A university mechanical-systems laboratory needs a remote-controlled rescue robot for teaching and demonstrations. It is a two-armed machine on four wheels. Its operator stands out of sight, drives it over a littered floor, finds a doll-sized casualty by camera, picks it up and carries it back. Students will repair and rewire it often, using hand tools.

It runs indoors and on dry paving. It must fit a car boot, and one person must be able to lift it. It must work with the laboratory's 12 V lead-battery charger, 40 MHz hand transmitter and 1.2 GHz video receiver. A single stop button on the machine must halt every powered movement. Releasing the button must start nothing, and the arms must not fall.

| Target | Limit |
|---|---|
| Quantity | 1 a year |
| Length, arms ahead | 1,200 mm at most |
| Width, arms ahead | 600 mm at most |
| Height, arms level | 550 mm at most |
| Mass | 16 kg at most |
| Ground clearance | 35 mm at least |
| Speed on the level | 0.3 m/s at least |
| Ramp, up and down | 10° |
| Turning | on the spot, on hard floor |
| Load | 0.5 kg, 60 to 200 mm wide |
| Lifting range | from the floor to 400 mm |
| Camera view | 50° to each side, 45° down |
| Running time | 15 minutes a charge |

Cost matters: this is a low to middle budget, with catalogue parts preferred wherever they serve.

The maker is a university workshop with saws, lathes, mills, sheet-metal tools, welding and printers. Outside firms are available for cutting, gears, castings, mouldings, finishing and circuit boards.

The designer's answer:

**What the floor asks of the wheels**

I size the drive for the full 16 kg, or 157 N. A 10° ramp asks for only 157 × sin 10° = 27 N. Turning on the spot is the hard case.

Steered front wheels would scrub less. A 165 × 108 mm tyre turned 30° about its centre, however, reaches about 76 mm inward at the height of the side rails. That is 8 mm into a 280 mm wide frame whose wheels stand on a 416 mm track. I would have to narrow the frame and add a linkage, and the machine still couldn't turn on the spot. So all four wheels are driven and it steers by skidding.

With a 380 mm wheelbase and a friction of 0.8, each side must push 0.8 × 157 × 380 / (2 × 416) = 57 N. That is 29 N a wheel, or 2.4 N m at the 82.5 mm radius. A 36 mm planetary gear motor gives 3 N m at 45 rpm, and its driver allows 4.5 N m. At 45 rpm the robot does 0.39 m/s.

The tyre's centre lies 100 mm from the motor's face, too far out to hang on a gearhead. Each axle therefore runs in two 608 ball bearings in its own milled block, and a coupling passes the torque. If one wheel carries half the machine while it scrubs sideways, the 8 mm axle sees 78 N × 47 mm + 62 N × 82.5 mm = 8.8 N m at the outer bearing, or about 175 MPa. At the pin hole inside the hub up to 6.4 N m meets only 18 mm³: about 350 MPa, near the yield point of normalised C45. Before release the axle needs a fatigue calculation, and a thicker or heat-treated section there.

**A frame that students can rearrange**

A welded tube frame would be lighter, but each later bracket would mean drilling or welding. I use 20 mm slotted 6063 profile: two side rails of 610 mm and four cross rails of 240 mm, joined by catalogue corner brackets. For one machine this needs a saw and no tooling. Posts, upper rails and a bent hoop form a cage over the electronics. The pierced deck is laser-cut and carries the boards on clinch nuts.

The arms overhang the front axle, so the 1.3 kg battery hangs at the rear, 458 mm behind that axle. With the load held out, I estimate the centre of mass 90 mm behind the front axle and 150 mm up. A 10° descent moves it forward by 150 × tan 10° = 26 mm.

**Two arms as one pair of tongs**

A gripper on each arm would let the arms work separately. It would also put a 177 g motor about 320 mm out, adding 0.55 N m to each lift. I let the two arms close on the load together instead. The price is that one arm alone can't grasp.

The fingers must stay parallel while the gap changes. Upper arm, link, crank and forearm tail therefore form a parallelogram, 130 by 50 mm, and the forearm keeps its heading as the upper arm swings. A motor at the elbow would do the same job but would load the lift. Here both motors of an arm sit at the shoulder, one above the lift axis and one below, where they balance.

With the forearms 34° inward the bevelled noses bring the fingers parallel. Swinging from about 4° in to 28° out covers 60 to 200 mm.

Each 0.7 N m motor drives an 80-tooth brass disc from 18 teeth: 0.7 × 0.9 × 80/18 = 2.8 N m. The crank sets the grip, since the pad lies 190 mm ahead of the elbow: 2.8 / 0.19 = 15 N. The rubber on both fingers, at a friction of 0.5, then holds 15 N against the load's 4.9 N. At the drivers' limit the swing gives 4.2 N m. The two 7 × 3 mm stainless bars share it at 4.2 / (2 × 24.5 mm³) = 86 MPa.

**Lifting without a brake**

Per arm, half the load at the fingers' front end, 340 mm out, asks for 0.8 N m. The arm itself, an estimated 0.7 kg at 30 mm, adds another 0.2. A worm gear motor of 1 N m can't do that directly. Through 18 and 64 teeth it gives 1 × 0.9 × 64/18 = 3.2 N m, enough even if one arm takes the whole 0.5 kg (1.9 N m). One shared motor would need a shaft right across the torso, so each arm has its own. The worm is there to hold the arm up without current.

Both motors lie in a cross drum between the arms. The corner of the worm gearbox reaches 57.8 mm from the lift axis before rounding, which sets the drum's 116 mm bore. Three fitted pillars in bored seats align the motor's bulkhead with the end plate that carries shaft and pinion. The lift teeth mesh over only 4 mm. At the driver's limit they carry 1.5 N m / 9 mm = 167 N, or about 135 MPa at the root. They are the most heavily loaded of the gears that we cut, and need drawn brass bar.

The lift runs from 40° down to 75° up. A cam trips a roller switch at each end, and a pin meets a stop screw 5° later.

**Making one of each**

Levers, sheet parts and most plates are laser-cut, and bent where needed. Their close-fitting holes are then bored or reamed. Shafts, hubs and pillars are turned; bearing blocks, motor brackets and jaws are milled. Gears are hobbed on turned blanks. The rims are turned from ABS, since a mould for four makes no sense. I buy motors, servos, bearings, tyres, battery, switches and fasteners.

**Head, wires and the stop**

Two standard servos aim the camera 60° to each side, 60° down and 30° up. The head's leads arch up from the deck with slack for both movements. Each arm's leads are clipped to a post and hang in a loop outboard of the lift pinion. Each arm and each drum half has a ten-pole plug.

The stop button has two contacts. One drops the 30 A relay of the 12 V drive supply. The other drops a self-holding relay that cuts both servos and disables every motor bridge. All twelve drives stop, and nothing restarts until start is pressed.

**Building and servicing**

The lower frame comes first, with its slot nuts slid in. The wheel drives are built on the bench and screwed underneath. Deck, cage, torso, arms and head follow, then the wheels. Then comes the battery: its tray hangs on four knurled nuts and draws out at the rear. An arm comes off at its jaws, which leaves the lift gear clocked by its dowel. Screws, plugs and driven pins need only hand tools.

**Check against the brief**

- Quantity: met; no piece needs a mould or die.
- Length: met, about 1,000 mm from the rear of the frame to the fingertips at their furthest.
- Width: met, 524 mm over the tyres.
- Height: met, about 480 mm over the head's leads.
- Car boot and one-person lift: not shown. The laboratory must name the boot's opening; final mass and hand grips must be worked out.
- Mass: to be weighed. I budget 13 kg, but it may come nearer 14.3 kg, and the wheel brakes, arm locks and lift release come on top.
- Clearance: met, 52 mm at the battery ties. On loose leads the charging plug would trail about 40 mm up at best, so hook-and-loop tape holds it to the outside of the right side rail, mouth down and 97 mm up.
- Speed: met, 0.39 m/s at rated torque.
- Ramp: drive force met; tipping to be tested; standing without current missed.
- Turning: met by calculation, 2.4 N m of 3.
- Load and width: met by calculation; grip on a real doll to be tested.
- Lifting range: met. At 40° down the fingertips come within 8 mm of the floor at the widest grip, and touch it a little sooner at the narrowest; 36° up brings the load to 400 mm.
- View: met, 60° to each side and 60° down.
- Running time: to be tested. The ten 12 V drives at rated load draw 12.4 A, which gives 15 minutes on nominal capacity. A lead battery yields less than that at such a current, but normal driving also draws less. Keeping the wheel brakes released will add to the draw. The mean current must first be set against the battery's discharge curve; if that falls short, battery and tray must grow.
- Stop button: met by the circuit; to be tested first. To keep the arms up, each worm must hold 1.9 × 18/64 = 0.5 N m, which the motor's maker has yet to confirm.
- Supply, transmitter and video: voltage and bands met, by a 12 V lead battery, a 40 MHz receiver and a 1.2 GHz sender. Modulation, channels and video standard must be asked of the laboratory. The separate 6 V pack for radio, servos and camera needs a charger of its own, so I supply one for five NiMH cells, 0.2 A, with the robot.
- Cost: not costed; bought parts and outside work must be priced before ordering.

Some weak spots stay open. After a stop only the gearing holds the grip, so the doll may slip out: the swing and crank drives need locks that work without current. The wheels have no brake either, so on a ramp an unpowered robot rests on its gearheads. It could roll into someone, so before I release the design for building, the wheels must get brakes that hold the full 16 kg on the 10° ramp without current. That takes 27 N × 82.5 mm = 2.2 N m, or 0.56 N m a wheel with all four braked. Behind the motors there is no room for them. Inside each rim a space 64 mm across and 35 mm long is left between the axle's outer bearing and the hub's flange. Whether a brake of that torque fits there, how it is held on the bearing block, and how its lead and its release join the stop circuit must still be worked out. The model still has no wheel brakes. The lift has no slip clutch: with the tongs down the operator must not drive them into a sill. Nobody out of sight can ensure that, so the lift needs an overload release. The bearings have shields but no seals, which suits dry ground only.

design.py (build123d, millimetres) builds the pieces and their assembly, and ends with product, the parts list, where each made piece names the folder of its shop programs. Its other words: bodies: what moves as one, the first standing still; joins: how the copies of a body hold; joints: a tree, each at 0 in the pose drawn; loops: pins that close a linkage; couples: gears, screws, belts and cables; followers: pushed along until they touch; rolls: how it runs on the floor; cables: drawn only; order: each copy with the way it comes from, and how far; show: about six seconds of the product at work; along: threaded on before the wire is fixed; yearly: how many are made in a year; spec: the ratings, loads, sizes and flows of such a product; drives: what moves each axis; tools: tool points with their payload. Part 1 of 4:

FILE: design.py
"""Two-armed rescue robot: a frame of slotted rails on four driven truck tyres, a drum with two tong arms, and a camera head."""

import functools
import math

from build123d import *


YEARLY = 1  # one machine, built in a university laboratory
LEAD = 0.3  # lead-in on turned edges and seats
SHEET, BEND_R = 2, 2  # bent aluminium sheet and its inside radius
PITCH = {2: 0.4, 2.5: 0.45, 3: 0.5, 4: 0.7, 5: 0.8}  # ISO metric coarse
CLEAR = {2: 2.4, 2.5: 2.9, 3: 3.4, 4: 4.5, 5: 5.5}  # ISO 273 clearance holes
SINK_D = 6.8  # countersink for ISO 10642 M3
WASHER, SMALL_WASHER, LARGE_WASHER = (4.3, 9, 0.8), (3.2, 7, 0.5), (5.3, 15, 1)  # ISO 7089 M4 and M3, ISO 7093 M5
THICK_WASHER = (4.3, 12, 1.6)  # DIN 7349 M4
CLINCH_HOLE, CLINCH_SHANK, CLINCH_D, CLINCH_H = 4.2, 0.9, 6.3, 1.5  # self-clinching nut M3
P_CLIP_W, P_CLIP_T, P_CLIP_HOLE = 10, 1.2, 4.4  # nylon cable clips
SMALL_CLIP, LARGE_CLIP = (4, 10), (6, 11)  # the bundle, and how far it lies from the screw
RUNNING, SLIDING = 0.04, 0.02  # play of a journal, and of a hub on a bought shaft
SNUG, DOWEL_PRESS = 0.01, 0.02  # a bearing's seat, and a dowel's hole, is so much smaller
RACEWAY = 0.8  # how deep a bearing's balls run in its outer ring
K5, G6 = 0.005, 0.01  # a shaft is so much larger in a ball bearing that is pressed on, and smaller in one that slides on

# Bought drives: rated N m, and rpm with no load
WHEEL_TORQUE, WHEEL_RPM, LIFT_TORQUE, LIFT_RPM, ARM_TORQUE, ARM_RPM = 3, 60, 1, 10, 0.7, 35
SERVO_TORQUE, SERVO_SPEED = 1, 350  # at stall, and degrees a second
GEAR_EFFICIENCY, OVERLOAD = 0.9, 1.5  # the drivers limit the current to this many times the rated one
PAYLOAD = 0.5  # kg between the pads

# Slotted profile, 20 series, slot 6
RAIL, RAIL_R, RAIL_CORE = 20, 1.5, 4.2
SLOT_W, SLOT_LIP, SLOT_ROOM, SLOT_WALL, SLOT_DEPTH = 6.2, 1.6, 11, 1.7, 6.1
END_THREAD = 12
BRACKET, BRACKET_W, BRACKET_T, BRACKET_HOLE = 20, 17, 3.5, 12  # die-cast corner bracket

# Frame
FRAME_REAR, FRAME_FRONT, FRAME_W, FRAME_TOP = -140, 470, 280, 125
RAIL_Y, RAIL_Z, INNER_Y = (FRAME_W - RAIL) / 2, FRAME_TOP - RAIL / 2, FRAME_W / 2 - RAIL
CROSS_X = (FRAME_REAR + RAIL / 2, 30, 330, FRAME_FRONT - RAIL / 2)  # the inner two
POST_H, MID_POST_X, PORTAL_X = 100, 202, 380
UPPER_TOP = FRAME_TOP + POST_H
UPPER_Z = UPPER_TOP - RAIL / 2
HOOP_X, HOOP_TOP, HOOP_T, HOOP_W, HOOP_FOOT = -74, 266, 3, 20, 106
HOOP_TIES, HOOP_BEND = (-105, -35, 35, 105), 4
UPPER_L = MID_POST_X - RAIL / 2 - HOOP_X + HOOP_W / 2
HOOP_PATH = [(s * (FRAME_W + HOOP_T) / 2, z) for s, z in ((-1, HOOP_FOOT - HOOP_TOP), (-1, -HOOP_T / 2), (1, -HOOP_T / 2), (1, HOOP_FOOT - HOOP_TOP))]

# Mesh deck
DECK_LEFT, DECK_TOP = 76, FRAME_TOP + SHEET
MESH_PITCH, MESH_HOLE, MESH_EDGE = 10, 7, 5
DECK_NOTCH = (25, 74)  # round the torso's foot
DECK_LIP = (306, 6.5)  # lies on the right rail, outboard of stop button and terminal strip
LEAD_CLIP = (CROSS_X[0], -106)  # grips the charging lead
GROMMET = (8, 12, 16, 2)  # bore, hole, lip and its thickness
WHEEL_GROMMETS, BATTERY_GROMMET = {"rear": (90, -109), "front": (140, -109)}, (-80, 27)
GROMMETS = [*WHEEL_GROMMETS.values(), BATTERY_GROMMET]
DECK_SCREWS = [(x, y) for x in CROSS_X for y in (-85, 60)]

# Wheels; y is measured outward from the centre plane
WHEELBASE, TRACK = 380, 416
TYRE_D, TYRE_W, TYRE_BEAD, TYRE_WALL = 165, 108, 70, 2.5
LUGS, LUG_H, LUG_W, LUG_SWEEP = 24, 4.5, 8, 30
TREAD = [(0, 0), (18, 0.5), (33, 2.5), (44, 7), (51, 15), (TYRE_W / 2, 27)]  # from the middle, and drop from the crown
AXLE_Z = TYRE_D / 2
RIM_LIP_D, RIM_LIP, RIM_BORE, RIM_WEB, RIM_L, RIM_FACE = 76, 3, 64, 6, 101, 260
RIM_DISH, RIM_FLARE, RIM_VENT, RIM_VENT_DEEP = 48, 2, 3, 16
RIM_SCREWS, RIM_PCD = 4, 44
WEB_Y = RIM_FACE - RIM_DISH - RIM_WEB
HUB_D, HUB_BOSS, HUB_BOSS_L, HUB_FLANGE, HUB_PILOT, HUB_PILOT_L = 54, 18, 18, 6, 14, 4
HUB_Y = WEB_Y - HUB_FLANGE - HUB_BOSS_L
CROSS_PIN, CROSS_PIN_L = 3, 16  # ISO 8752

# Wheel drive
DRIVE_D, DRIVE_GEARS, DRIVE_CAN, DRIVE_BOSS, DRIVE_BOSS_H, DRIVE_PCD, DRIVE_DEEP = 36, 39.5, 57, 22, 2.5, 28, 7  # 36 mm planetary gear motor
DRIVE_SHAFT, DRIVE_FLAT, DRIVE_SHAFT_L, DRIVE_FLAT_L, DRIVE_TAG = 8, 7, 20, 15, 12
DRIVE_Y = 108
MOUNT_T, MOUNT_PILOT, MOUNT_PILOT_L, MOUNT_SCREWS, MOUNT_THREAD = 4, 36, 2, 34, 10  # the motor bracket: its spigot centres the motor on the axle
AXLE_DROP = FRAME_TOP - RAIL - AXLE_Z
WHEEL_BEARING = (8, 22, 7, 25, 1.5)  # F608ZZ: bore, outside, width, flange, flange thickness
BLOCK_Y, BLOCK_H = DRIVE_Y + MOUNT_T, 2 * AXLE_DROP
BLOCK_L, BLOCK_W, BLOCK_R, BLOCK_SCREWS, BLOCK_BODY_L, BLOCK_NOSE = 51, 48, 2, 36, 31, 32
BLOCK_PILOT_L, BLOCK_ROOM, BLOCK_ROOM_L, BLOCK_PIN_HOLE = 6, 26, 29.5, 5
COUPLING_Y, COUPLING_D, COUPLING_NOSE, COUPLING_PIN_Y = 116, 16, 12, 134  # its D bore takes the flats of motor shaft and axle
COUPLING_L = BLOCK_Y + BLOCK_ROOM_L - WHEEL_BEARING[4] - COUPLING_Y
AXLE_Y, AXLE_D, AXLE_FLAT_L = DRIVE_Y + DRIVE_SHAFT_L + 0.5, 10, 12
AXLE_STEPS = [(DRIVE_SHAFT + K5, BLOCK_Y + BLOCK_L + WHEEL_BEARING[4] - AXLE_Y), (AXLE_D, HUB_Y - AXLE_Y), (DRIVE_SHAFT - SLIDING, WEB_Y + HUB_PILOT_L - AXLE_Y)]
AXLE_PINS = [y - AXLE_Y for y in (COUPLING_PIN_Y, HUB_Y + HUB_BOSS_L / 2)]
COUPLING_STEPS = [(COUPLING_D, COUPLING_L - 1), (COUPLING_NOSE, COUPLING_L)]
HUB_STEPS = [(HUB_BOSS, HUB_BOSS_L), (HUB_D, HUB_BOSS_L + HUB_FLANGE), (HUB_PILOT - 0.1, HUB_BOSS_L + HUB_FLANGE + HUB_PILOT_L)]
RIM_STEPS = [(TYRE_BEAD - 0.1, RIM_L - RIM_LIP), (RIM_LIP_D, RIM_L)]
RIM_BORES = [(RIM_BORE, RIM_L - RIM_DISH - RIM_WEB), (HUB_PILOT, RIM_L - RIM_DISH), (RIM_BORE, RIM_L)]

# Battery and its tray, which is unplugged, let down off four knurled nuts and drawn out at the rear
BATTERY, BATTERY_X, BATTERY_TAB = (67, 134, 60), -78, (20, 55)  # sealed lead, 12 V 3.2 Ah; its tabs lie in front, away from the switch panel's screws
BATTERY_PLUG, BATTERY_PLUG_Y = (24, 16, 8), -5  # under the rear cross rail
TRAY_Z, TRAY_W, TRAY_L, TRAY_SCREWS, TIE_Y = 53, BATTERY[0], 142, 44, 35
TRAY_STUD, TRAY_DROP = 16, 30
TRAY_H = FRAME_TOP - RAIL - TRAY_Z
TRAY_PATH = [(s * x, z) for s in (-1, 1) for x, z in ((FRAME_W / 2, TRAY_H - SHEET / 2), (TRAY_L / 2, TRAY_H - SHEET / 2), (TRAY_L / 2, SHEET / 2))[::-s]]

# Switch panel
PANEL_AT, PANEL_L, PANEL_W, PANEL_H, PANEL_FOOT, PANEL_T = (-97, -29), 138, 32, 48, 20, 3
PANEL_SCREW = PANEL_L / 2 + 13
PANEL_HOLES = {"stop": (-49, 16.2), "switch": (-19, 12.2), "start": (3, 12.2), "small fuse": (24, 12.2), "main fuse": (45, 12.2)}  # place along it, and hole
STOP_TAGS, START_TAG, START_NUT = (5, 4), 2.5, (0.75, 14, 3)
TOGGLE_CASE, TOGGLE_BUSH, TOGGLE_TAGS, TOGGLE_TAG = (29, 19, 20), 12, (9.5, 5.25), (0.8, 6.3, 8)
PANEL_NUTS = {16: (1, 19, 2.5, 2.4), 12: (1, 14, 2, 1)}  # pitch, across flats, height, grams
PANEL_PATH = [(s * x, z) for s in (-1, 1) for x, z in ((PANEL_L / 2 + PANEL_FOOT, PANEL_T / 2 - PANEL_H), (PANEL_L / 2, PANEL_T / 2 - PANEL_H), (PANEL_L / 2, -PANEL_T / 2))[::-s]]

# Boards: size, and the middle of each socket
BOARD_T, BOARD_R, BOARD_HOLE, BOARD_INSET, STANDOFF = 1.6, 2, 3.2, 4, 10
DRIVER_SIZE, DRIVER_AT = (90, 72), {-1: (-25, -38), 1: (-25, 36)}
DRIVER_PLUGS = {"rear": (-30, -29), "front": (-15, -29), "lift": (0, -29), "swing": (15, -29), "crank": (30, -29), "power": (38, -5),
                "lift pot": (-28, 30), "swing pot": (-15, 30), "tail pot": (-2, 30), "limits": (12, 30), "bus": (27, 30)}
CONTROL_SIZE, CONTROL_AT = (60, 90), (77, 26)
CONTROL_PLUGS = {"right": (-25, -6), "left": (-12, 39), "pack": (15, -38), "head": (24, -6), "radio": (11, 39), "stop": (-12, -39), "relay": (2, -39)}
SPLITTER_SIZE, SPLITTER_AT = (44, 44), (243, -20)
SPLITTER_PLUGS = {"in": (-16, 0), "tilt": (15, -7), "pan": (15, 7), "head": (0, 16)}
HEAD_BOARD_SIZE, HEAD_BOARD_AT = (36, 62), (4, -54)
HEAD_BOARD_PLUGS = {"in": (-12, 13), "camera": (0, 25), "lamp": (-12, 0), "microphone": (11, 17), "video": (-12, -13)}

# Bought parts on the deck
STRIP_AT, STRIP_POLES, STRIP_PITCH, STRIP_W, STRIP_H, STRIP_SEAT, STRIP_ROW = (118, -66), 12, 9.5, 24, 16, 10, 5.5
FORK_T, FORK_L, INSERT = 0.8, 19, (5, 5)
FORK_CAPS = {**{(pole, 1): "Yellow" for pole in (2, 3, 9, 10, 11)}, (9, -1): "Blue"}  # by pole and row; the others are red
STRIP_HOLE = (STRIP_POLES + 1) * STRIP_PITCH / 2
PACK_AT, PACK_TURN, PACK = (140, 28), -25, (56, 30, 28)
RELAY_AT, RELAY, RELAY_TAB = (207, 56), (26, 26, 25), 21
RADIO_AT, RADIO = (303, 14), (36, 24, 13)
PLUG, PLUG_AT = (26, 13, 8), (-122, -FRAME_W / 2, FRAME_TOP - 15)  # charging plug, upright on the right rail's outer face
LOOM_PLUG, DRUM_PLUG_AT, ARM_PLUG_Y, ARM_CLIP_Z = (30, 16, 10), (385, 12), 88, 203  # one for each drum half and each arm
BULLET, BULLET_PIN, BULLET_AT, BULLET_SLOPE = (6, 14), (4, 6), (328, 18, 339), 55  # crimped connector in the head's supply

# Torso; the drum's sizes are measured outward from the centre plane
LIFT_X, LIFT_Z = 490, 222
DRUM_D, DRUM_WALL, DRUM_END = 120, 2, 95
CHEEK_T, CHEEK_GAP, CHEEK_R, CHEEK_WINDOW = 3, 20, 3, 60
CHEEK_Y = CHEEK_GAP / 2 + CHEEK_T
NECK_FROM, NECK_SLOPE, NECK_L, NECK_SCREWS = (375, 270), 42, 95, (14, 82)
TILT_X, TILT_Z, TILT_BOSS = 472, 348, 44
FOOT_W = 24
CHEEK_FEET = [(PORTAL_X, UPPER_TOP), (CROSS_X[-1], FRAME_TOP)]  # the lower one
CHEEK_ARCH, CHEEK_CHEST = [(392, 254), (438, 226)], (533, 262)
HARNESS_PLUG, HARNESS_PLUG_AT = (44, 14, 10), 48
STRUT_W, STRUT_SLOPE, STRUT_TIP = 16, 36, 9

# Inside the drum
PILLAR_D, PILLAR_L, PILLAR_R, PILLAR_THREAD, SPACER_THREAD = 9, 35, 48, 9, 9.5
PILLAR_SEAT = 2  # the outer pillars stand in bored seats, which keep bulkhead and end plate in line
FITTED_PILLAR_L = PILLAR_L + 2 * PILLAR_SEAT
INNER_PILLARS, OUTER_PILLARS = (45, 145, -145, -45), (0, 98, -98)
PLATE_T = 6  # bulkhead and end plate
BULKHEAD_Y = CHEEK_Y + PILLAR_L
END_PLATE_Y = DRUM_END - PLATE_T
DRUM_L, DRUM_BORE = DRUM_END - CHEEK_Y, DRUM_D - 2 * DRUM_WALL
BULKHEAD_D, END_PLATE_D = DRUM_BORE - 0.4, DRUM_BORE - 0.15
BULKHEAD_WINDOWS = [(31, 15, 22), (31, -15, 22), (-22, 31, 18), (-22, -31, 18)]
BULKHEAD_SHAFT, BULKHEAD_PILOT_L = 13, 1.5
DRUM_SCREWS, DRUM_THREAD = (70, 90 + STRUT_SLOPE, -90 - STRUT_SLOPE, -70), 7
DRUM_SCREW_Y = BULKHEAD_Y + PLATE_T / 2
LIFT_BEARING = (10, 22, 6, 25, 1.5)  # F6900ZZ
SHIM = (10, 16, 0.5)  # DIN 988
END_HUB_D, END_HUB_L = 32, 15.5
WHEEL_SEAT, LIFT_SEAT = WHEEL_BEARING[1] - SNUG, LIFT_BEARING[1] - SNUG
END_PLATE_STEPS = [(END_HUB_D, 0), (END_PLATE_D, PLATE_T)]
WORM_BOX, WORM_END, WORM_MOTOR, WORM_MOTOR_L, WORM_DEEP = (46, 32, 25), 14.5, 24.4, 31, 5  # 46 x 32 worm gear motor
WORM_HOLES, WORM_OUT, WORM_FLAT_L, WORM_BOSS = [(x, y) for x in (-25, 8) for y in (-9, 9)], 14, 11, 10
D_SHAFT, D_FLAT = 6, 5.5  # D shaft of the arm motors and of the potentiometers
POT_D, POT_H, POT_ROTOR, POT_EAR, POT_EAR_T = 22, 8, 10, 15, 2
CAM_T, CAM_D, CAM_BASE, CAM_REACH, CAM_R, CAM_FLAT = 8, 22, 19, 22, 2, 9
CAM_Y = END_PLATE_Y - END_HUB_L - LIFT_BEARING[4] - SHIM[2] - CAM_T
CAM_DWELL, CAM_TRIP = 12, 9  # degrees: the lobe's round top, and from its middle to where its ramp trips a switch
SWITCH_PITCH, SWITCH, SWITCH_PRESSED = 9.5, (19.8, 10.2, 6.4), 14.4  # subminiature microswitch: its roller trips 14.8 above its holes and bottoms at 14
LEVER_HINGE, LEVER, LEVER_SLOPE, LEVER_TRAVEL = (-8.6, 7.6, SWITCH[2] / 2), (16, 0.3, 3.6), 12.5, 10.5
ROLLER_D, ROLLER_RISE, ROLLER_X = 4.8, 3.4, 7
SWITCH_BLOCK, SWITCH_BLOCK_THREADS, SWITCH_SET_HOLE = (20, 8, 18), {2: 5, 3: 7}, 4.5  # wide holes for M3: each switch is set from outside, 0.75 either way
DOWEL = 4

# Gears: module 1, 20 degrees
MODULE, PRESSURE_ANGLE, BACKLASH = 1, 20, 0.06
PINION_TEETH, LIFT_TEETH, DISC_TEETH = 18, 64, 80
LIFT_CENTRES, SWING_CENTRES = (MODULE * (PINION_TEETH + z) / 2 for z in (LIFT_TEETH, DISC_TEETH))
PINION_D, LIFT_GEAR_D, DISC_D = (MODULE * (z + 2) for z in (PINION_TEETH, LIFT_TEETH, DISC_TEETH))

# Lift
LIFT_DOWN, LIFT_UP = 40, 75  # fully down, the outstretched tips reach the floor
LIFT_MID, LIFT_HALF = (LIFT_UP - LIFT_DOWN) / 2, (LIFT_UP + LIFT_DOWN) / 2
STOP_R, STOP_ANGLE = 23, LIFT_HALF + 19  # the pin meets a screw's head 5 degrees after the switch trips, with the roller on the lobe's top
LIFT_GEAR_Y, LIFT_GEAR_T, LIFT_FLANGE, LIFT_FLANGE_T, LIFT_SCREW_R = 101.5, 5, 33, 4, 11.5
LIFT_SCREWS, LIFT_DOWEL = (25, 155, -155, -25), 90  # the dowel clocks gear and back plate to the flange; an arm comes off at its jaws
LIFT_SHAFT_Y = BULKHEAD_Y + PLATE_T + 0.5
LIFT_SHAFT_STEPS = [(d, y - LIFT_SHAFT_Y) for d, y in ((D_SHAFT - SLIDING, 63), (LIFT_BEARING[0] + K5, DRUM_END + LIFT_BEARING[4]), (13, LIFT_GEAR_Y - LIFT_FLANGE_T),
                                                       (LIFT_FLANGE, LIFT_GEAR_Y), (LIFT_BEARING[0] - SLIDING, LIFT_GEAR_Y + 10))]
LIFT_PINION_Y, LIFT_PINION_SOCKET, LIFT_PINION_BORE = BULKHEAD_Y + WORM_OUT - WORM_FLAT_L + 0.2, 12, 6.5  # hollow, so that the broach passes through its D socket
LIFT_BUSH = (12, 14, 9, 20)  # flanged plastic bush: bore, outside, length, flange
PINION_CLIP, PINION_CLIP_SLOT = (9, 18.5, 1.1), 1.3  # DIN 6799 9, behind the bush
LIFT_PINION_CLIP = DRUM_END + 1 - LIFT_BUSH[2] - 0.1 - PINION_CLIP_SLOT - LIFT_PINION_Y
LIFT_PINION_STEPS = [(LIFT_BUSH[0] - RUNNING, LIFT_GEAR_Y - 1.5 - LIFT_PINION_Y), (PINION_D, LIFT_GEAR_Y + LIFT_GEAR_T - 1 - LIFT_PINION_Y)]  # the fork sweeps over its end

# Shoulder fork; heights are measured from the lift axis
SWING_Y = 176
BACK_Y, BACK_T, BACK_SINK, BACK_SINK_D, BACK_THREAD = LIFT_GEAR_Y + LIFT_GEAR_T, 8, 5, 8, 8
BACK_CLIPS = [(-15, z) for z in (-13.5, 13.5)]  # grip the arm's leads
JAW_Z, JAW_T, JAW_W, JAW_NOSE, JAW_TAPER, JAW_STEP, JAW_R = 26, 6, 40, 28, 26, 1, 2
JAW_L = SWING_Y - BACK_Y
JAW_SCREWS, JAW_SINK, JAW_SINK_D = 26, 2.5, 6.5
BACK_H = 2 * (JAW_Z + JAW_STEP)
SPUR_D, SPUR_GEARS, SPUR_CAN, SPUR_CAN_L, SPUR_OFF, SPUR_RING = 37, 26.5, 34.5, 30.8, 7, 31  # 37 mm spur gear motor
SPUR_BOSS, SPUR_BOSS_H, SPUR_SHAFT_L, SPUR_FLAT_L, SPUR_TAG = 12, 6, 21, 12, 11
SPUR_SCREWS = (30, 150, 210, 330)
SWING_BEARING = (8, 16, 5, 18, 1.1)  # F688ZZ
DISC_Z, DISC_FACE, DISC_HUB, DISC_L, DISC_BORE, DISC_SCREW_R = 12.5, 4, 15, 9.5, 10, 10.5
DISC_STEPS = [(DISC_D, DISC_FACE), (DISC_HUB, DISC_L)]
PINION_FACE, PINION_HUB, PINION_L, PINION_SCREW = 7, 15, 14, 10
PINION_STEPS = [(PINION_D, PINION_FACE), (PINION_HUB, PINION_L)]

# Arm: upper arm, crank, link and forearm tail make a parallelogram
UPPER_ARM, CRANK, FOREARM = 130, 50, 245
SWING_POSE, FOREARM_POSE = {-1: -5, 1: -15}, {-1: 32, 1: 33}  # degrees inward, right and left
SWING_OUT, FOREARM_OUT, FOREARM_IN, LEAST_ELBOW = -85, -22, 78, 24  # at an elbow of 20.5 the link lies on the shaft's collar, a stop that bears the motors' peak
BAR_T, BAR_W, BAR_ROOT, BAR_EYE, CRANK_T, CRANK_W, BLEND = 3, 7, 31, 14, 4, 12, 6
UPPER_BAR_Z, CRANK_Z = DISC_Z - BAR_T, -DISC_Z
LOWER_BAR_Z = CRANK_Z + CRANK_T + SHIM[2]
BAR_GAP, GAP_THREAD = UPPER_BAR_Z - LOWER_BAR_Z - BAR_T, 6.5
COLLAR_D, SWING_SHOULDER = 28, JAW_Z - SWING_BEARING[4] - 0.1
CIRCLIP_GROOVE, CIRCLIP_SLOT = 9.6, 1.1  # DIN 471 10 x 1
CIRCLIP_Z = -DISC_Z - DISC_L - 0.1 - CIRCLIP_SLOT
CLIP_GROOVE, CLIP_SLOT, CLIP_T, CLIP_D, CLIP_LAND = 4, 0.8, 0.7, 9, 1.5  # DIN 6799 4
POT_FLAT_L = POT_H + CLIP_SLOT + CLIP_LAND + 0.5
SWING_SHAFT_FROM, SWING_SHAFT_CLIP = -JAW_Z - 4.5, JAW_Z + JAW_T + POT_H + 0.3
SWING_SHAFT_STEPS = [(SWING_BEARING[0] - G6, -SWING_SHOULDER), (DISC_BORE - RUNNING, LOWER_BAR_Z + BAR_T), (COLLAR_D, UPPER_BAR_Z), (DISC_BORE - RUNNING, SWING_SHOULDER),
                     (SWING_BEARING[0] - G6, JAW_Z + 5), (D_SHAFT - SLIDING, SWING_SHAFT_CLIP + CLIP_SLOT + CLIP_LAND)]  # slides into its bearings by hand
FOREARM_Z, FOREARM_T, FOREARM_W, FOREARM_EYE, NOSE_R = 1, 5, 14, 22, 1.5
GRIP_ANGLE = 34  # the nose's bevel: at this heading the two fingers are parallel, and the swing sets their gap
FINGER_L, FINGER_T, FINGER_FLAT, FINGER_WING, FINGER_V, FINGER_R = 40, 1.5, 8, 9, 15, 2  # a shallow V with a rubber pad on each wing
FINGER_AT, FINGER_SCREWS, FINGER_THREAD = 7.5, 8, 5.5
PAD_W, PAD_T = 8, 3
ELBOW_PIN, ELBOW_SEAT, ELBOW_FLANGE, ELBOW_PLAY, ELBOW_PRESS = 8, 12, 18, 0.1, 0.04
ELBOW_BUSH_Z = LOWER_BAR_Z + BAR_T + ELBOW_PLAY
ELBOW_BUSH_STEPS = [(ELBOW_FLANGE, FOREARM_Z - ELBOW_BUSH_Z), (ELBOW_SEAT + ELBOW_PRESS, BAR_GAP - 2 * ELBOW_PLAY)]
LINK_Z, LINK_BUSH = -4.5, (6, 8, 4, 12)
PIN_COLLAR, PIN_STUD, PIN_THREAD, PIN_HOLE = 10, 11, 8.5, 4.2
CRANK_PIN_COLLAR = LINK_Z - 0.1 - CRANK_Z - CRANK_T
CRANK_PIN_CLIP = CRANK_PIN_COLLAR + LINK_BUSH[2] + 0.2
TAIL_PIN_COLLAR = FOREARM_Z - LINK_Z - LINK_BUSH[2] - 0.1
TAIL_PIN_CLIP = FOREARM_Z - LINK_Z + POT_H + 0.3
TAIL_STUD, TAIL_THREAD, TAIL_SHANK = 12.5, 7.5, 3.5  # the D shank keys the tail pin, which turns a potentiometer, to the forearm
CRANK_PIN_STEPS, TAIL_PIN_STEPS = ([*stud, (PIN_COLLAR, collar), (D_SHAFT - RUNNING, clip + CLIP_SLOT + CLIP_LAND)] for stud, collar, clip in (
    ([(4, 0)], CRANK_PIN_COLLAR, CRANK_PIN_CLIP), ([(4, -TAIL_SHANK), (D_SHAFT, 0)], TAIL_PIN_COLLAR, TAIL_PIN_CLIP)))

# Head, on two standard model servos
SERVO_L, SERVO_W, SERVO_EARS, SERVO_EAR_T, SERVO_UP, SERVO_DOWN, SERVO_AXIS = 40.4, 20, 54.5, 2.5, 10, 26.7, 10.1
SERVO_MID = SERVO_AXIS - SERVO_L / 2
SERVO_HOLES = [(SERVO_MID + x * 49.5 / 2, y * 5) for x in (-1, 1) for y in (-1, 1)]
HORN_D, HORN_T, HORN_FACE, HORN_PCD, HORN_KEY = 20, 2.5, 17.5, 14, 5
SERVO_SPACER = 6
YOKE_Y, YOKE_Z, YOKE_W = CHEEK_Y + SERVO_SPACER + HORN_FACE, 26, 24
YOKE_PATH = [(s * (YOKE_Y + SHEET / 2), z) for s, z in ((-1, -YOKE_W / 2), (-1, YOKE_Z + SHEET / 2), (1, YOKE_Z + SHEET / 2), (1, -YOKE_W / 2))]
TILT_BUSH, SHOULDER_L = (5, 7, 5, 11), 10
NECK_BAR_L, NECK_BAR_TIES = 164, (52, 62)
HEAD_Z = TILT_Z + YOKE_Z + 2 * SHEET + HORN_FACE
TILT_DOWN, TILT_UP, PAN, PAN_POSE = 60, 30, 60, -7
VISOR_X, VISOR_R, VISOR_W, VISOR_H, VISOR_HALF, VISOR_SCREWS, VISOR_THREAD = 52, 240, 8, 15, 25, (-24, -8, 8, 24), 9
VISOR_WINDOW = (48, 10)  # the lamp shines through it
HEAD_T = 3
HEAD_PLATE_BACK = [(10, 100), (8, 17), (-41, 17), (-41, -17), (-16, -17), (-16, -88), (16, -100)]
CAMERA, CAMERA_AT, CAMERA_SCREWS, LENS_D, LENS_L, LENS_Z = (29, 36, 38), (25, 25), 20, 14, 14, 26
LAMP, LAMP_ANGLE, LAMP_R = (10, 44, 8), 17, 224
BOOM_AT, BOOM_H, BOOM_REACH, BOOM_TURN, MICROPHONE = (35, -9), 38, 28, 30, (5, 26)
SENDER, SENDER_Y, WHIP = (20, 34, 7), 56, (2, 62)  # a quarter wave at 1.2 GHz

UP = (Align.CENTER, Align.CENTER, Align.MIN)
DOWN = (Align.CENTER, Align.CENTER, Align.MAX)
X, Y, Z = Vector(1, 0, 0), Vector(0, 1, 0), Vector(0, 0, 1)


def polar(r, angle, z=0):
    return Vector(r * math.cos(math.radians(angle)), r * math.sin(math.radians(angle)), z)


def ring_of(r, count, start=0, z=0):
    return [polar(r, start + 360 * k / count, z) for k in range(count)]


def at(origin, z=Z, x=None):
    """A place by its origin and its axes."""
    return Plane(origin, x or (Y if abs(z.X) > 0.9 else X - z * z.X), z).location


def radial(r, angle, z):
    """A place on a cylinder, facing outward."""
    return at(polar(r, angle, z), polar(1, angle), Z)


def contour(start, steps, inside=False, square=()):
    """(radius, z) along turned steps of (diameter, end), with a lead-in at each open edge but those of the square diameters."""
    points, way = [], -1 if inside else 1
    for k, (d, end) in enumerate(steps):
        lead = [d not in square and (not 0 <= n < len(steps) or way * (d - steps[n][0]) > 2 * LEAD) for n in (k - 1, k + 1)]
        points += [(d / 2 - way * LEAD, start), (d / 2, start + LEAD)] if lead[0] else [(d / 2, start)]
        points += [(d / 2, end - LEAD), (d / 2 - way * LEAD, end)] if lead[1] else [(d / 2, end)]
        start = end
    return points


def half_section(start, steps, bore=0, square=()):
    """The section that a stepped round piece is revolved from."""
    end = steps[-1][1]
    inner = contour(start, [(bore, end)], inside=True) if bore else [(0, start), (0, end)]
    with BuildSketch(Plane.XZ) as section:
        Polygon(*contour(start, steps, square=square), *inner[::-1], align=None)
    return section.sketch


def bent_section(path, thickness=SHEET, radius=BEND_R):
    """The edge of a strip that is bent along the middle line of its sheet."""
    with BuildSketch(Plane.XZ) as section:
        with BuildLine():
            FilletPolyline(*path, radius=radius + thickness / 2)
        trace(line_width=thickness)
    return section.sketch


def corners(sketch):
    """The vertices at which an outline has a kink."""
    edges = sketch.faces()[0].outer_wire().order_edges()
    kinks = [a @ 1 for a, b in zip(edges, [*edges[1:], edges[0]]) if (a % 1).get_angle(b % 0) > 3]
    return [v for v in sketch.vertices() if any((Vector(v) - p).length < 1e-4 for p in kinks)]


def drill(places, d, depth, point=False):
    """Holes down from each place; a blind one ends in the drill's point."""
    with Locations(*places):
        Cylinder(d / 2, depth, align=DOWN, mode=Mode.SUBTRACT)
        if point:
            with Locations((0, 0, -depth)):
                Cone(0, d / 2, 0.3 * d, align=DOWN, mode=Mode.SUBTRACT)


def tap(places, d, depth):
    """Blind threads, drilled three pitches deeper."""
    drill(places, d - PITCH[d], depth + 3 * PITCH[d], point=True)
    drill(places, d, depth)


def tap_both_ends(feet, d, length, depth):
    """Holes drilled through, up from each foot, and threaded from both ends."""
    tops = [at(p + Z * length) for p in feet]
    drill(tops, d - PITCH[d], length)
    drill([*tops, *(at(p, -Z) for p in feet)], d, depth)


def flat(left, d, start, end):
    """A flat toward +x on a shaft, which leaves so much of its diameter."""
    with Locations((left - d / 2, 0, start)):
        Box(d, d, end - start, align=(Align.MIN, Align.CENTER, Align.MIN), mode=Mode.SUBTRACT)


def d_hole(d, left):
    """The section of a broached hole, for a shaft with a flat toward +x."""
    with BuildSketch() as hole:
        Circle((d + SLIDING) / 2)
        with Locations((left - (d - SLIDING) / 2, 0)):
            Rectangle(d, d, align=(Align.MIN, Align.CENTER), mode=Mode.SUBTRACT)
    return hole.sketch


def lead_in(places, d):
    """The cone that a spot drill leaves at a hole's mouth."""
    with Locations(*places):
        Cone(0, d / 2 + LEAD, d / 2 + LEAD, align=DOWN, mode=Mode.SUBTRACT)


def groove(d, start, outer):
    with BuildSketch(Plane.XY.offset(start)) as ring:
        Circle(outer / 2 + 1)
        Circle(d / 2, mode=Mode.SUBTRACT)
    return ring.sketch


@functools.cache
def gear_outline(teeth):
    """Involute teeth, the first one on +x."""
    pitch_r, pressure = MODULE * teeth / 2, math.radians(PRESSURE_ANGLE)
    base, root, tip = pitch_r * math.cos(pressure), pitch_r - 1.25 * MODULE, pitch_r + MODULE
    involute = lambda a: math.tan(a) - a
    half = lambda r: math.degrees((math.pi * MODULE / 2 - BACKLASH) / (2 * pitch_r) + involute(pressure) - involute(math.acos(min(base / r, 1))))
    flank = (max(base, root), pitch_r, tip)
    with BuildSketch() as outline:
        with BuildLine():
            for k in range(teeth):
                middle, following = 360 * k / teeth, 360 * (k + 1) / teeth
                for side in (-1, 1):
                    ThreePointArc(*[polar(r, middle + side * half(r)) for r in flank])
                    if base > root:
                        Line(polar(root, middle + side * half(root)), polar(base, middle + side * half(base)))
                Line(polar(tip, middle - half(tip)), polar(tip, middle + half(tip)))
                Line(polar(root, middle + half(root)), polar(root, following - half(root)))
        make_face()
    return outline.sketch


# ---- Frame ----


@functools.cache
def rail_section():
    face, floor = RAIL / 2, RAIL / 2 - SLOT_DEPTH
    knee = face - SLOT_LIP - SLOT_WALL
    slot = [(SLOT_W / 2, face + 1), (SLOT_W / 2, face - SLOT_LIP), (SLOT_ROOM / 2, face - SLOT_LIP), (SLOT_ROOM / 2, knee), (SLOT_ROOM / 2 - knee + floor, floor)]
    with BuildSketch() as section:
        RectangleRounded(RAIL, RAIL, RAIL_R)
        with PolarLocations(0, 4):
            Polygon(*slot[::-1], *[(-x, y) for x, y in slot], align=None, mode=Mode.SUBTRACT)
        Circle(RAIL_CORE / 2, mode=Mode.SUBTRACT)
    return section.sketch


def make_side_rail():
    with BuildPart() as rail:
        extrude(rail_section(), FRAME_FRONT - FRAME_REAR, dir=Z)
    return rail.part


def make_cross_rail():
    with BuildPart() as rail:
        extrude(rail_section(), 2 * INNER_Y, dir=Z)
    return rail.part


def make_portal_bar():
    with BuildPart() as bar:
        extrude(rail_section(), 2 * INNER_Y, dir=Z)
        drill([at((0, 0, 0), -Z), at(Z * 2 * INNER_Y)], 5, END_THREAD)
    return bar.part


def make_upper_rail():
    with BuildPart() as rail:
        extrude(rail_section(), UPPER_L, dir=Z)
        drill([Z * UPPER_L], 5, END_THREAD)
    return rail.part


def make_post():
    with BuildPart() as post:
        extrude(rail_section(), POST_H, dir=Z)
        drill([radial(RAIL / 2, 0, POST_H - RAIL / 2)], CLEAR[5], RAIL)
    return post.part


HOOP_SCREWS = [at((s * (FRAME_W / 2 + HOOP_T), 0, z - HOOP_TOP), X * s) for s in (-1, 1) for z in (RAIL_Z, UPPER_Z)]


def make_rear_hoop():
    with BuildPart() as hoop:
        extrude(bent_section(HOOP_PATH, HOOP_T, HOOP_BEND), HOOP_W / 2, both=True)
        drill(HOOP_SCREWS, CLEAR[4], HOOP_T)
        drill([(x, 0, 0) for x in HOOP_TIES], CLEAR[4], HOOP_T)
    return hoop.part


def board_holes(size, middle=(0, 0)):
    return [(middle[0] + x * (size[0] / 2 - BOARD_INSET), middle[1] + y * (size[1] / 2 - BOARD_INSET)) for x in (-1, 1) for y in (-1, 1)]


DECK_BOARDS = [(DRIVER_SIZE, DRIVER_AT[-1]), (DRIVER_SIZE, DRIVER_AT[1]), (CONTROL_SIZE, CONTROL_AT), (SPLITTER_SIZE, SPLITTER_AT)]
STRIP_SCREWS = [(STRIP_AT[0] + s * STRIP_HOLE, STRIP_AT[1]) for s in (-1, 1)]
PANEL_SCREWS = [(PANEL_AT[0], PANEL_AT[1] + s * PANEL_SCREW) for s in (-1, 1)]
RELAY_SCREW = (RELAY_AT[0] + RELAY_TAB, RELAY_AT[1])
DECK_NUTS = [*(p for board in DECK_BOARDS for p in board_holes(*board)), *STRIP_SCREWS, *PANEL_SCREWS, RELAY_SCREW]


def mesh_rows():
    """The middles of the deck's square openings, row by row; the mesh is left closed round each screw and grommet."""
    reach = MESH_EDGE + MESH_HOLE / 2
    xs, ys = ([(low + high) / 2 + MESH_PITCH * (k - (count - 1) / 2) for count in [int((high - low - 2 * reach) / MESH_PITCH) + 1] for k in range(count)]
              for low, high in ((FRAME_REAR, FRAME_FRONT), (-INNER_Y, DECK_LEFT)))
    free = lambda x, y: all(max(abs(x - u), abs(y - v)) > MESH_HOLE / 2 + 5 for u, v in [*DECK_SCREWS, LEAD_CLIP, *DECK_NUTS]) and all(math.dist((x, y), p) > GROMMET[2] / 2 + MESH_HOLE for p in GROMMETS)
    notched = lambda x, y: x > FRAME_FRONT - DECK_NOTCH[0] - reach and abs(y) < DECK_NOTCH[1] / 2 + reach
    return [[(x, y) for x in xs if free(x, y) and not notched(x, y)] for y in ys]


def deck_plan():
    with BuildSketch(mode=Mode.PRIVATE) as plan:
        with Locations((FRAME_REAR, -INNER_Y)):
            Rectangle(FRAME_FRONT - FRAME_REAR, INNER_Y + DECK_LEFT, align=Align.MIN)
            Rectangle(*DECK_LIP, align=(Align.MIN, Align.MAX))
        with Locations((FRAME_FRONT, 0)):
            Rectangle(2 * DECK_NOTCH[0], DECK_NOTCH[1], mode=Mode.SUBTRACT)
        fillet(plan.vertices(), 3)
        for places, d in (([*DECK_SCREWS, LEAD_CLIP], CLEAR[4]), (GROMMETS, GROMMET[1]), (DECK_NUTS, CLINCH_HOLE)):
            with Locations(*places):
                Circle(d / 2, mode=Mode.SUBTRACT)
    return plan.face()


def make_deck():
    plan = deck_plan()
    with BuildPart() as deck:
        with BuildSketch(mode=Mode.PRIVATE) as opening:
            Rectangle(MESH_HOLE, MESH_HOLE)
        mesh = [Pos(p) * opening.wire() for row in mesh_rows() for p in row]
        extrude(Face(plan.outer_wire(), [*plan.inner_wires(), *mesh]), SHEET, dir=Z, clean=False)
    return deck.part


TRAY_HOLES = [(s * RAIL_Y, y * TRAY_SCREWS / 2, TRAY_H) for s in (-1, 1) for y in (-1, 1)]


def make_battery_tray():
    with BuildPart() as tray:
        extrude(bent_section(TRAY_PATH), TRAY_W / 2, both=True)
        drill(TRAY_HOLES, CLEAR[4], SHEET)
    return tray.part


def make_switch_panel():
    with BuildPart() as panel:
        extrude(bent_section(PANEL_PATH, PANEL_T, PANEL_T), PANEL_W / 2, both=True)
        for x, d in PANEL_HOLES.values():
            drill([(x, 0, 0)], d, PANEL_T)
        drill([(s * PANEL_SCREW, 0, PANEL_T - PANEL_H) for s in (-1, 1)], CLEAR[3], PANEL_T)
    return panel.part


def bare_board(size):
    with BuildPart() as board:
        with BuildSketch():
            RectangleRounded(*size, BOARD_R)
            with Locations(*board_holes(size)):
                Circle(BOARD_HOLE / 2, mode=Mode.SUBTRACT)
        extrude(amount=BOARD_T)
    return board.part


def make_driver_board():
    return bare_board(DRIVER_SIZE)


def make_control_board():
    return bare_board(CONTROL_SIZE)


def make_splitter_board():
    return bare_board(SPLITTER_SIZE)


def make_head_board():
    return bare_board(HEAD_BOARD_SIZE)


# ---- Wheel drive: z points outward along the axle, x down ----


MOUNT_HOLES = [Vector(x, y) * MOUNT_SCREWS / 2 for x in (-1, 1) for y in (-1, 1)]


def make_motor_bracket():
    top = MOUNT_T + MOUNT_PILOT_L
    with BuildPart() as bracket:
        with BuildSketch():
            RectangleRounded(BLOCK_H, BLOCK_W, BLOCK_R)
        extrude(amount=MOUNT_T)
        Cylinder((MOUNT_PILOT - SLIDING) / 2, top, align=UP)
        drill([Z * top], DRIVE_BOSS + SLIDING, top)
        chamfer(bracket.edges().filter_by(GeomType.CIRCLE).filter_by(lambda e: e.is_closed).sort_by(Axis.Z)[0], LEAD)
        drill(ring_of(DRIVE_PCD / 2, 4, 45, top), CLEAR[3], top)
        drill([p + Z * MOUNT_T for p in MOUNT_HOLES], CLEAR[4], MOUNT_T)
    return bracket.part


BLOCK_HOLES = [at((AXLE_DROP, s * BLOCK_SCREWS / 2, RAIL_Y - BLOCK_Y), X) for s in (-1, 1)]
BLOCK_PIN = at((AXLE_DROP, 0, COUPLING_PIN_Y - BLOCK_Y), X)  # the coupling's pin is driven in and out through this hole


def make_bearing_block():
    bores = [(MOUNT_PILOT, BLOCK_PILOT_L), (BLOCK_ROOM, BLOCK_ROOM_L), (WHEEL_SEAT, BLOCK_L)]
    with BuildPart() as block:
        with BuildSketch():
            RectangleRounded(BLOCK_H, BLOCK_W, BLOCK_R)
        extrude(amount=BLOCK_BODY_L)
        Cylinder(BLOCK_NOSE / 2, BLOCK_L, align=UP)
        with BuildSketch(Plane.XZ):
            Polygon((0, 0), *contour(0, bores, inside=True), (0, BLOCK_L), align=None)
        revolve(axis=Axis.Z, mode=Mode.SUBTRACT)
        tap([at(p, -Z) for p in MOUNT_HOLES], 4, MOUNT_THREAD)
        drill(BLOCK_HOLES, CLEAR[4], BLOCK_H)
        drill([BLOCK_PIN], BLOCK_PIN_HOLE, BLOCK_H)
    return block.part


COUPLING_PIN = radial(COUPLING_D / 2, 0, COUPLING_PIN_Y - COUPLING_Y)


def make_coupling():
    with BuildPart() as coupling:
        revolve(half_section(0, COUPLING_STEPS), Axis.Z)
        extrude(d_hole(DRIVE_SHAFT, DRIVE_FLAT), COUPLING_L, mode=Mode.SUBTRACT)
        lead_in([at((0, 0, 0), -Z), at(Z * COUPLING_L)], DRIVE_SHAFT)
        drill([COUPLING_PIN], CROSS_PIN, COUPLING_D)
    return coupling.part


def make_axle():
    with BuildPart() as axle:
        revolve(half_section(0, AXLE_STEPS), Axis.Z)
        flat(DRIVE_FLAT, DRIVE_SHAFT, 0, AXLE_FLAT_L)
        drill([radial(AXLE_D / 2, 0, z) for z in AXLE_PINS], CROSS_PIN, AXLE_D)
    return axle.part


def make_hub():
    with BuildPart() as hub:
        revolve(half_section(0, HUB_STEPS, DRIVE_SHAFT), Axis.Z)
        drill([radial(HUB_BOSS / 2, 0, HUB_BOSS_L / 2)], CROSS_PIN, HUB_BOSS)
        drill(ring_of(RIM_PCD / 2, RIM_SCREWS, 45, HUB_BOSS_L + HUB_FLANGE), 3, HUB_FLANGE)
    return hub.part


RIM_VENT_PLACE = radial(TYRE_BEAD / 2, -45, RIM_L - RIM_VENT_DEEP)


def rim_bore():
    """Two dishes, the outer one flared, and the hub's pilot between them."""
    return [*contour(0, RIM_BORES, inside=True)[:-2], (RIM_BORE / 2, RIM_L - RIM_FLARE), (RIM_BORE / 2 + RIM_FLARE, RIM_L)]


def make_rim():
    with BuildPart() as rim:
        with BuildSketch(Plane.XZ):
            Polygon(*contour(0, RIM_STEPS), *rim_bore()[::-1], align=None)
        revolve(axis=Axis.Z)
        drill(ring_of(RIM_PCD / 2, RIM_SCREWS, 45, RIM_L - RIM_DISH), CLEAR[3], RIM_WEB)
        drill([RIM_VENT_PLACE], RIM_VENT, TYRE_BEAD - RIM_BORE)  # lets the tyre breathe
    return rim.part


# ---- Torso ----

NECK_WAY = polar(1, NECK_SLOPE)
NECK_START = Vector(NECK_FROM) + polar(CHEEK_GAP / 2, NECK_SLOPE - 90)  # on the beam's middle line
CHEEK_ORIGIN = Vector(LIFT_X, LIFT_Z)
TILT_ON_CHEEK = Vector(TILT_X, TILT_Z) - CHEEK_ORIGIN
TILT_SERVO_HOLES = [TILT_ON_CHEEK + (y, x) for x, y in SERVO_HOLES]
CHEEK_HOLES = [*(polar(PILLAR_R, a) for a in INNER_PILLARS), *(NECK_START + NECK_WAY * d - CHEEK_ORIGIN for d in NECK_SCREWS),
               *(Vector(x, z + BRACKET_HOLE) - CHEEK_ORIGIN for x, z in CHEEK_FEET)]


@functools.cache
def cheek_outline():
    (rear_x, rear_z), (front_x, front_z) = CHEEK_FEET
    heel = rear_x - FOOT_W / 2
    spine = lambda x: (x, NECK_FROM[1] + (x - NECK_FROM[0]) * math.tan(math.radians(NECK_SLOPE)))
    brow = Vector(TILT_X, TILT_Z) + polar(TILT_BOSS / 2 - 1, 20)
    points = [spine(heel), (heel, rear_z), (heel + FOOT_W, rear_z), *CHEEK_ARCH, (front_x - FOOT_W / 2, LIFT_Z), (front_x - FOOT_W / 2, front_z),
              (front_x + FOOT_W / 2, front_z), (front_x + FOOT_W / 2, LIFT_Z), CHEEK_CHEST, brow, spine(TILT_X - 10)]
    with BuildSketch() as outline:
        Polygon(*[Vector(p) - CHEEK_ORIGIN for p in points], align=None)
        Circle(DRUM_D / 2)
        with Locations(TILT_ON_CHEEK):
            Circle(TILT_BOSS / 2)
        fillet(corners(outline.sketch), CHEEK_R)
        Circle(CHEEK_WINDOW / 2, mode=Mode.SUBTRACT)
        with Locations(*CHEEK_HOLES):
            Circle(CLEAR[4] / 2, mode=Mode.SUBTRACT)
    return outline.sketch


def make_right_cheek():
    with BuildPart() as cheek:
        extrude(cheek_outline(), CHEEK_T, dir=Z)
        with Locations(TILT_ON_CHEEK + Y * SERVO_MID):
            Box(SERVO_W + 0.5, SERVO_L + 0.5, CHEEK_T, align=UP, mode=Mode.SUBTRACT)
        drill([p + Z * CHEEK_T for p in TILT_SERVO_HOLES], 3, CHEEK_T)
    return cheek.part


def make_left_cheek():
    with BuildPart() as cheek:
        extrude(cheek_outline(), CHEEK_T, dir=Z)
        drill([TILT_ON_CHEEK + Z * CHEEK_T], CLEAR[4], CHEEK_T)
    return cheek.part


NECK_THREADS = [[radial(CHEEK_GAP / 2, side, z) for z in NECK_SCREWS] for side in (0, 180)]


def make_neck_beam():
    with BuildPart() as beam:
        Box(CHEEK_GAP, CHEEK_GAP, NECK_L, align=UP)
        drill(NECK_THREADS[0], 4 - PITCH[4], CHEEK_GAP)
        for side in NECK_THREADS:
            drill(side, 4, SPACER_THREAD)
    return beam.part


STRUT_SEAT = Vector(LIFT_X - PORTAL_X, LIFT_Z - UPPER_TOP) + polar(DRUM_D / 2 + SHEET / 2, 90 + STRUT_SLOPE)  # where it lies on the drum
STRUT_KNEE = STRUT_SEAT.X - (STRUT_SEAT.Y - SHEET / 2) / math.tan(math.radians(STRUT_SLOPE))
STRUT_PATH = [(-STRUT_TIP, SHEET / 2), (STRUT_KNEE, SHEET / 2), tuple(STRUT_SEAT + polar(STRUT_TIP, STRUT_SLOPE))[:2]]


def make_strut():
    seat, normal = STRUT_SEAT + polar(SHEET / 2, 90 + STRUT_SLOPE), polar(1, 90 + STRUT_SLOPE)
    with BuildPart() as strut:
        extrude(bent_section(STRUT_PATH), STRUT_W / 2, both=True)
        drill([Z * SHEET], CLEAR[4], SHEET)
        drill([at((seat.X, 0, seat.Y), Vector(normal.X, 0, normal.Y))], CLEAR[3], SHEET)
    return strut.part


def make_drum_tube():
    with BuildPart() as tube:
        revolve(half_section(0, [(DRUM_D, DRUM_L)], DRUM_BORE), Axis.Z)
        drill([radial(DRUM_D / 2, a, DRUM_SCREW_Y - CHEEK_Y) for a in DRUM_SCREWS], CLEAR[3], 2 * DRUM_WALL)
    return tube.part


WORM_PLACE = Pos(-LIFT_CENTRES, 0) * Rot(0, 0, 180)
WORM_SCREWS = [(WORM_PLACE * Pos(*p)).position for p in WORM_HOLES]
LIMIT_SEATS = [Rot(0, 0, k * (LIFT_HALF + CAM_TRIP)) * Pos(CAM_REACH + SWITCH_PRESSED, -k * ROLLER_X) * Rot(0, 0, 90 * k) for k in (1, -1)]  # the rollers trail
SWITCH_HOLES = [X * s * SWITCH_PITCH / 2 for s in (-1, 1)]
LIMIT_SCREWS = [(seat * Pos(p)).position for seat in LIMIT_SEATS for p in SWITCH_HOLES]


def make_bulkhead():
    with BuildPart() as bulkhead:
        with BuildSketch():
            Circle(BULKHEAD_D / 2)
            for x, y, d in BULKHEAD_WINDOWS:
                with Locations((x, y)):
                    Circle(d / 2, mode=Mode.SUBTRACT)
        extrude(amount=PLATE_T)
        top = Z * PLATE_T
        drill([top], D_SHAFT, PLATE_T)  # a plug in it centres the potentiometer while that is screwed down
        drill([top - X * LIFT_CENTRES], WORM_BOSS + SLIDING, PLATE_T)
        drill([top - X * LIFT_CENTRES], BULKHEAD_SHAFT, PLATE_T - BULKHEAD_PILOT_L)
        drill([polar(PILLAR_R, a, PLATE_T) for a in INNER_PILLARS + OUTER_PILLARS], CLEAR[4], PLATE_T)
        drill([polar(PILLAR_R, a, PLATE_T) for a in OUTER_PILLARS], PILLAR_D, PILLAR_SEAT)
        drill([p + top for p in WORM_SCREWS], CLEAR[3], PLATE_T)
        drill([top - X * POT_EAR], 3, PLATE_T)
        tap([radial(BULKHEAD_D / 2, a, PLATE_T / 2) for a in DRUM_SCREWS], 3, DRUM_THREAD)
    return bulkhead.part


def make_end_plate():
    with BuildPart() as plate:
        revolve(half_section(-END_HUB_L, END_PLATE_STEPS, LIFT_SEAT), Axis.Z)
        drill([(-LIFT_CENTRES, 0, PLATE_T)], LIFT_BUSH[1], PLATE_T)
        drill([polar(PILLAR_R, a, PLATE_T) for a in OUTER_PILLARS], CLEAR[4], PLATE_T)
        drill([at(polar(PILLAR_R, a), -Z) for a in OUTER_PILLARS], PILLAR_D, PILLAR_SEAT)
        drill([polar(STOP_R, s * STOP_ANGLE, PLATE_T) for s in (-1, 1)], 4, PLATE_T)
        drill([p + Z * PLATE_T for p in LIMIT_SCREWS], SWITCH_SET_HOLE, PLATE_T)
    return plate.part


def make_pillar():
    with BuildPart() as pillar:
        revolve(half_section(0, [(PILLAR_D, PILLAR_L)]), Axis.Z)
        tap([at((0, 0, 0), -Z), at(Z * PILLAR_L)], 4, PILLAR_THREAD)
    return pillar.part

def make_fitted_pillar():
    with BuildPart() as pillar:
        revolve(half_section(0, [(PILLAR_D - SLIDING, FITTED_PILLAR_L)]), Axis.Z)
        tap([at((0, 0, 0), -Z), at(Z * FITTED_PILLAR_L)], 4, PILLAR_THREAD + PILLAR_SEAT)
    return pillar.part


SWITCH_BLOCK_HOLES = {2: [at(p, -Z) for p in SWITCH_HOLES], 3: [at(p + Z * SWITCH_BLOCK[2]) for p in SWITCH_HOLES]}


def make_switch_block():
    with BuildPart() as block:
        Box(*SWITCH_BLOCK, align=UP)
        for d, places in SWITCH_BLOCK_HOLES.items():
            tap(places, d, SWITCH_BLOCK_THREADS[d])
    return block.part


def make_cheek_spacer():
    with BuildPart() as spacer:
        revolve(half_section(0, [(PILLAR_D, CHEEK_GAP)]), Axis.Z)
        tap_both_ends([Z * 0], 4, CHEEK_GAP, SPACER_THREAD)
    return spacer.part


LIFT_HOLES, LIFT_DOWEL_HOLE = [polar(LIFT_SCREW_R, a) for a in LIFT_SCREWS], polar(LIFT_SCREW_R, LIFT_DOWEL)
CAM_FLAT_END = CAM_Y + CAM_T - 0.5 - LIFT_SHAFT_Y


def make_lift_shaft():
    face = Z * (LIFT_GEAR_Y - LIFT_SHAFT_Y)
    with BuildPart() as shaft:
        revolve(half_section(0, LIFT_SHAFT_STEPS), Axis.Z)
        flat(D_FLAT - SLIDING, D_SHAFT - SLIDING, 0, LIFT_SHAFT_STEPS[0][1] - 0.5)
        with Locations(Rot(0, 0, 180)):
            flat(CAM_FLAT, LIFT_BEARING[0], 0, CAM_FLAT_END)  # the cam's set screw bears here
        drill([p + face for p in LIFT_HOLES], 4, LIFT_FLANGE_T)
        drill([LIFT_DOWEL_HOLE + face], DOWEL + SLIDING, LIFT_FLANGE_T)
    return shaft.part


def make_cam():
    """A lobe with a ramp on each side; it is turned over for the other side of the robot."""
    ramp = CAM_DWELL / 2 + math.degrees(math.acos(CAM_BASE / CAM_REACH))
    with BuildPart() as cam:
        with BuildSketch() as plan:
            with BuildLine():
                top = CenterArc((0, 0), CAM_REACH, LIFT_MID - CAM_DWELL / 2, CAM_DWELL)
                Polyline(top @ 1, polar(CAM_BASE, LIFT_MID + ramp), (0, 0), polar(CAM_BASE, LIFT_MID - ramp), top @ 0)
            make_face()
            Circle(CAM_D / 2)
            fillet(corners(plan.sketch), CAM_R)
        extrude(amount=CAM_T)
        drill([Z * CAM_T], LIFT_BEARING[0] + SLIDING, CAM_T)
        drill([radial(CAM_D / 2, 180, CAM_T / 2)], 4, CAM_D / 2)
    return cam.part


LIFT_GEAR_PINS = [LIFT_DOWEL_HOLE, *(polar(STOP_R, s * LIFT_MID) for s in (-1, 1))]  # the dowel, and a hole for each side's stop pin


def make_lift_gear():
    with BuildPart() as gear:
        extrude(gear_outline(LIFT_TEETH), LIFT_GEAR_T, dir=Z)
        drill([Z * LIFT_GEAR_T], LIFT_BEARING[0], LIFT_GEAR_T)
        chamfer(gear.edges().filter_by(GeomType.CIRCLE).filter_by(lambda e: e.is_closed), LEAD)
        drill([p + Z * LIFT_GEAR_T for p in LIFT_HOLES], CLEAR[4], LIFT_GEAR_T)
        drill([p + Z * LIFT_GEAR_T for p in LIFT_GEAR_PINS], DOWEL - DOWEL_PRESS, LIFT_GEAR_T)
    return gear.part


def make_lift_pinion():
    (shank, shoulder), (_, end) = LIFT_PINION_STEPS
    with BuildPart() as pinion:
        revolve(half_section(0, [(shank, shoulder + 1)]), Axis.Z)
        extrude(gear_outline(PINION_TEETH).moved(Pos(0, 0, shoulder)), end - shoulder, dir=Z)
        extrude(groove(PINION_CLIP[0], LIFT_PINION_CLIP, shank), PINION_CLIP_SLOT, mode=Mode.SUBTRACT)
        drill([Z * end], LIFT_PINION_BORE, end - LIFT_PINION_SOCKET, point=True)
        extrude(d_hole(D_SHAFT, D_FLAT), LIFT_PINION_SOCKET, mode=Mode.SUBTRACT)
        lead_in([at((0, 0, 0), -Z)], D_SHAFT)
    return pinion.part


# ---- Arm ----

BACK_THREADS = [at((x * JAW_SCREWS / 2, y * BACK_H / 2, BACK_T / 2), Y * y) for x in (-1, 1) for y in (-1, 1)]


def make_back_plate():
    with BuildPart() as plate:
        with BuildSketch():
            RectangleRounded(JAW_W, BACK_H, JAW_R)
        extrude(amount=BACK_T)
        drill([Z * BACK_T], LIFT_BEARING[0], BACK_T)
        with Locations(*[p + Z * BACK_T for p in LIFT_HOLES]):
            CounterBoreHole(CLEAR[4] / 2, BACK_SINK_D / 2, BACK_SINK)
        drill([LIFT_DOWEL_HOLE + Z * BACK_T], DOWEL + SLIDING, BACK_T)
        tap(BACK_THREADS, 3, BACK_THREAD)
        drill([(*p, BACK_T) for p in BACK_CLIPS], 4, BACK_T)
    return plate.part


JAW_MOTOR_HOLES = [Y * (SWING_CENTRES - SPUR_OFF) + polar(SPUR_RING / 2, a) for a in SPUR_SCREWS]
JAW_HOLES = [Vector(s * JAW_SCREWS / 2, JAW_L - BACK_T / 2) for s in (-1, 1)]


def jaw_outline():
    flank = math.degrees(math.acos(JAW_NOSE / math.hypot(JAW_W, 2 * JAW_TAPER)) - math.atan2(2 * JAW_TAPER, JAW_W))  # tangent to the nose
    with BuildSketch() as outline:
        with BuildLine():
            CenterArc((0, 0), JAW_NOSE / 2, 180 + flank, 180 - 2 * flank)
            Polyline(polar(JAW_NOSE / 2, -flank), (JAW_W / 2, JAW_TAPER), (JAW_W / 2, JAW_L), (-JAW_W / 2, JAW_L), (-JAW_W / 2, JAW_TAPER), polar(JAW_NOSE / 2, 180 + flank))
        make_face()
        fillet(corners(outline.sketch), JAW_R)
    return outline.sketch


def make_jaw():
    """Its inner face is z = 0, and y points from the swing axis to the drum."""
    with BuildPart() as jaw:
        extrude(jaw_outline(), JAW_T, dir=Z)
        with Locations((0, JAW_L, 0)):
            Box(2 * JAW_W, 2 * BACK_T, JAW_STEP, align=UP, mode=Mode.SUBTRACT)  # seats on the back plate
        top = Z * JAW_T
        drill([top], SWING_BEARING[1] - SNUG, JAW_T)
        chamfer(jaw.edges().filter_by(GeomType.CIRCLE).filter_by(lambda e: e.is_closed).sort_by(Axis.Z)[0], LEAD)
        drill([top + Y * SWING_CENTRES], SPUR_BOSS + 0.3, JAW_T)
        drill([top + Y * POT_EAR], 3, JAW_T)
        drill([top + p for p in JAW_HOLES], CLEAR[3], JAW_T)
        with Locations(*[at(p, -Z) for p in JAW_MOTOR_HOLES]):
            CounterBoreHole(CLEAR[3] / 2, JAW_SINK_D / 2, JAW_SINK)
    return jaw.part
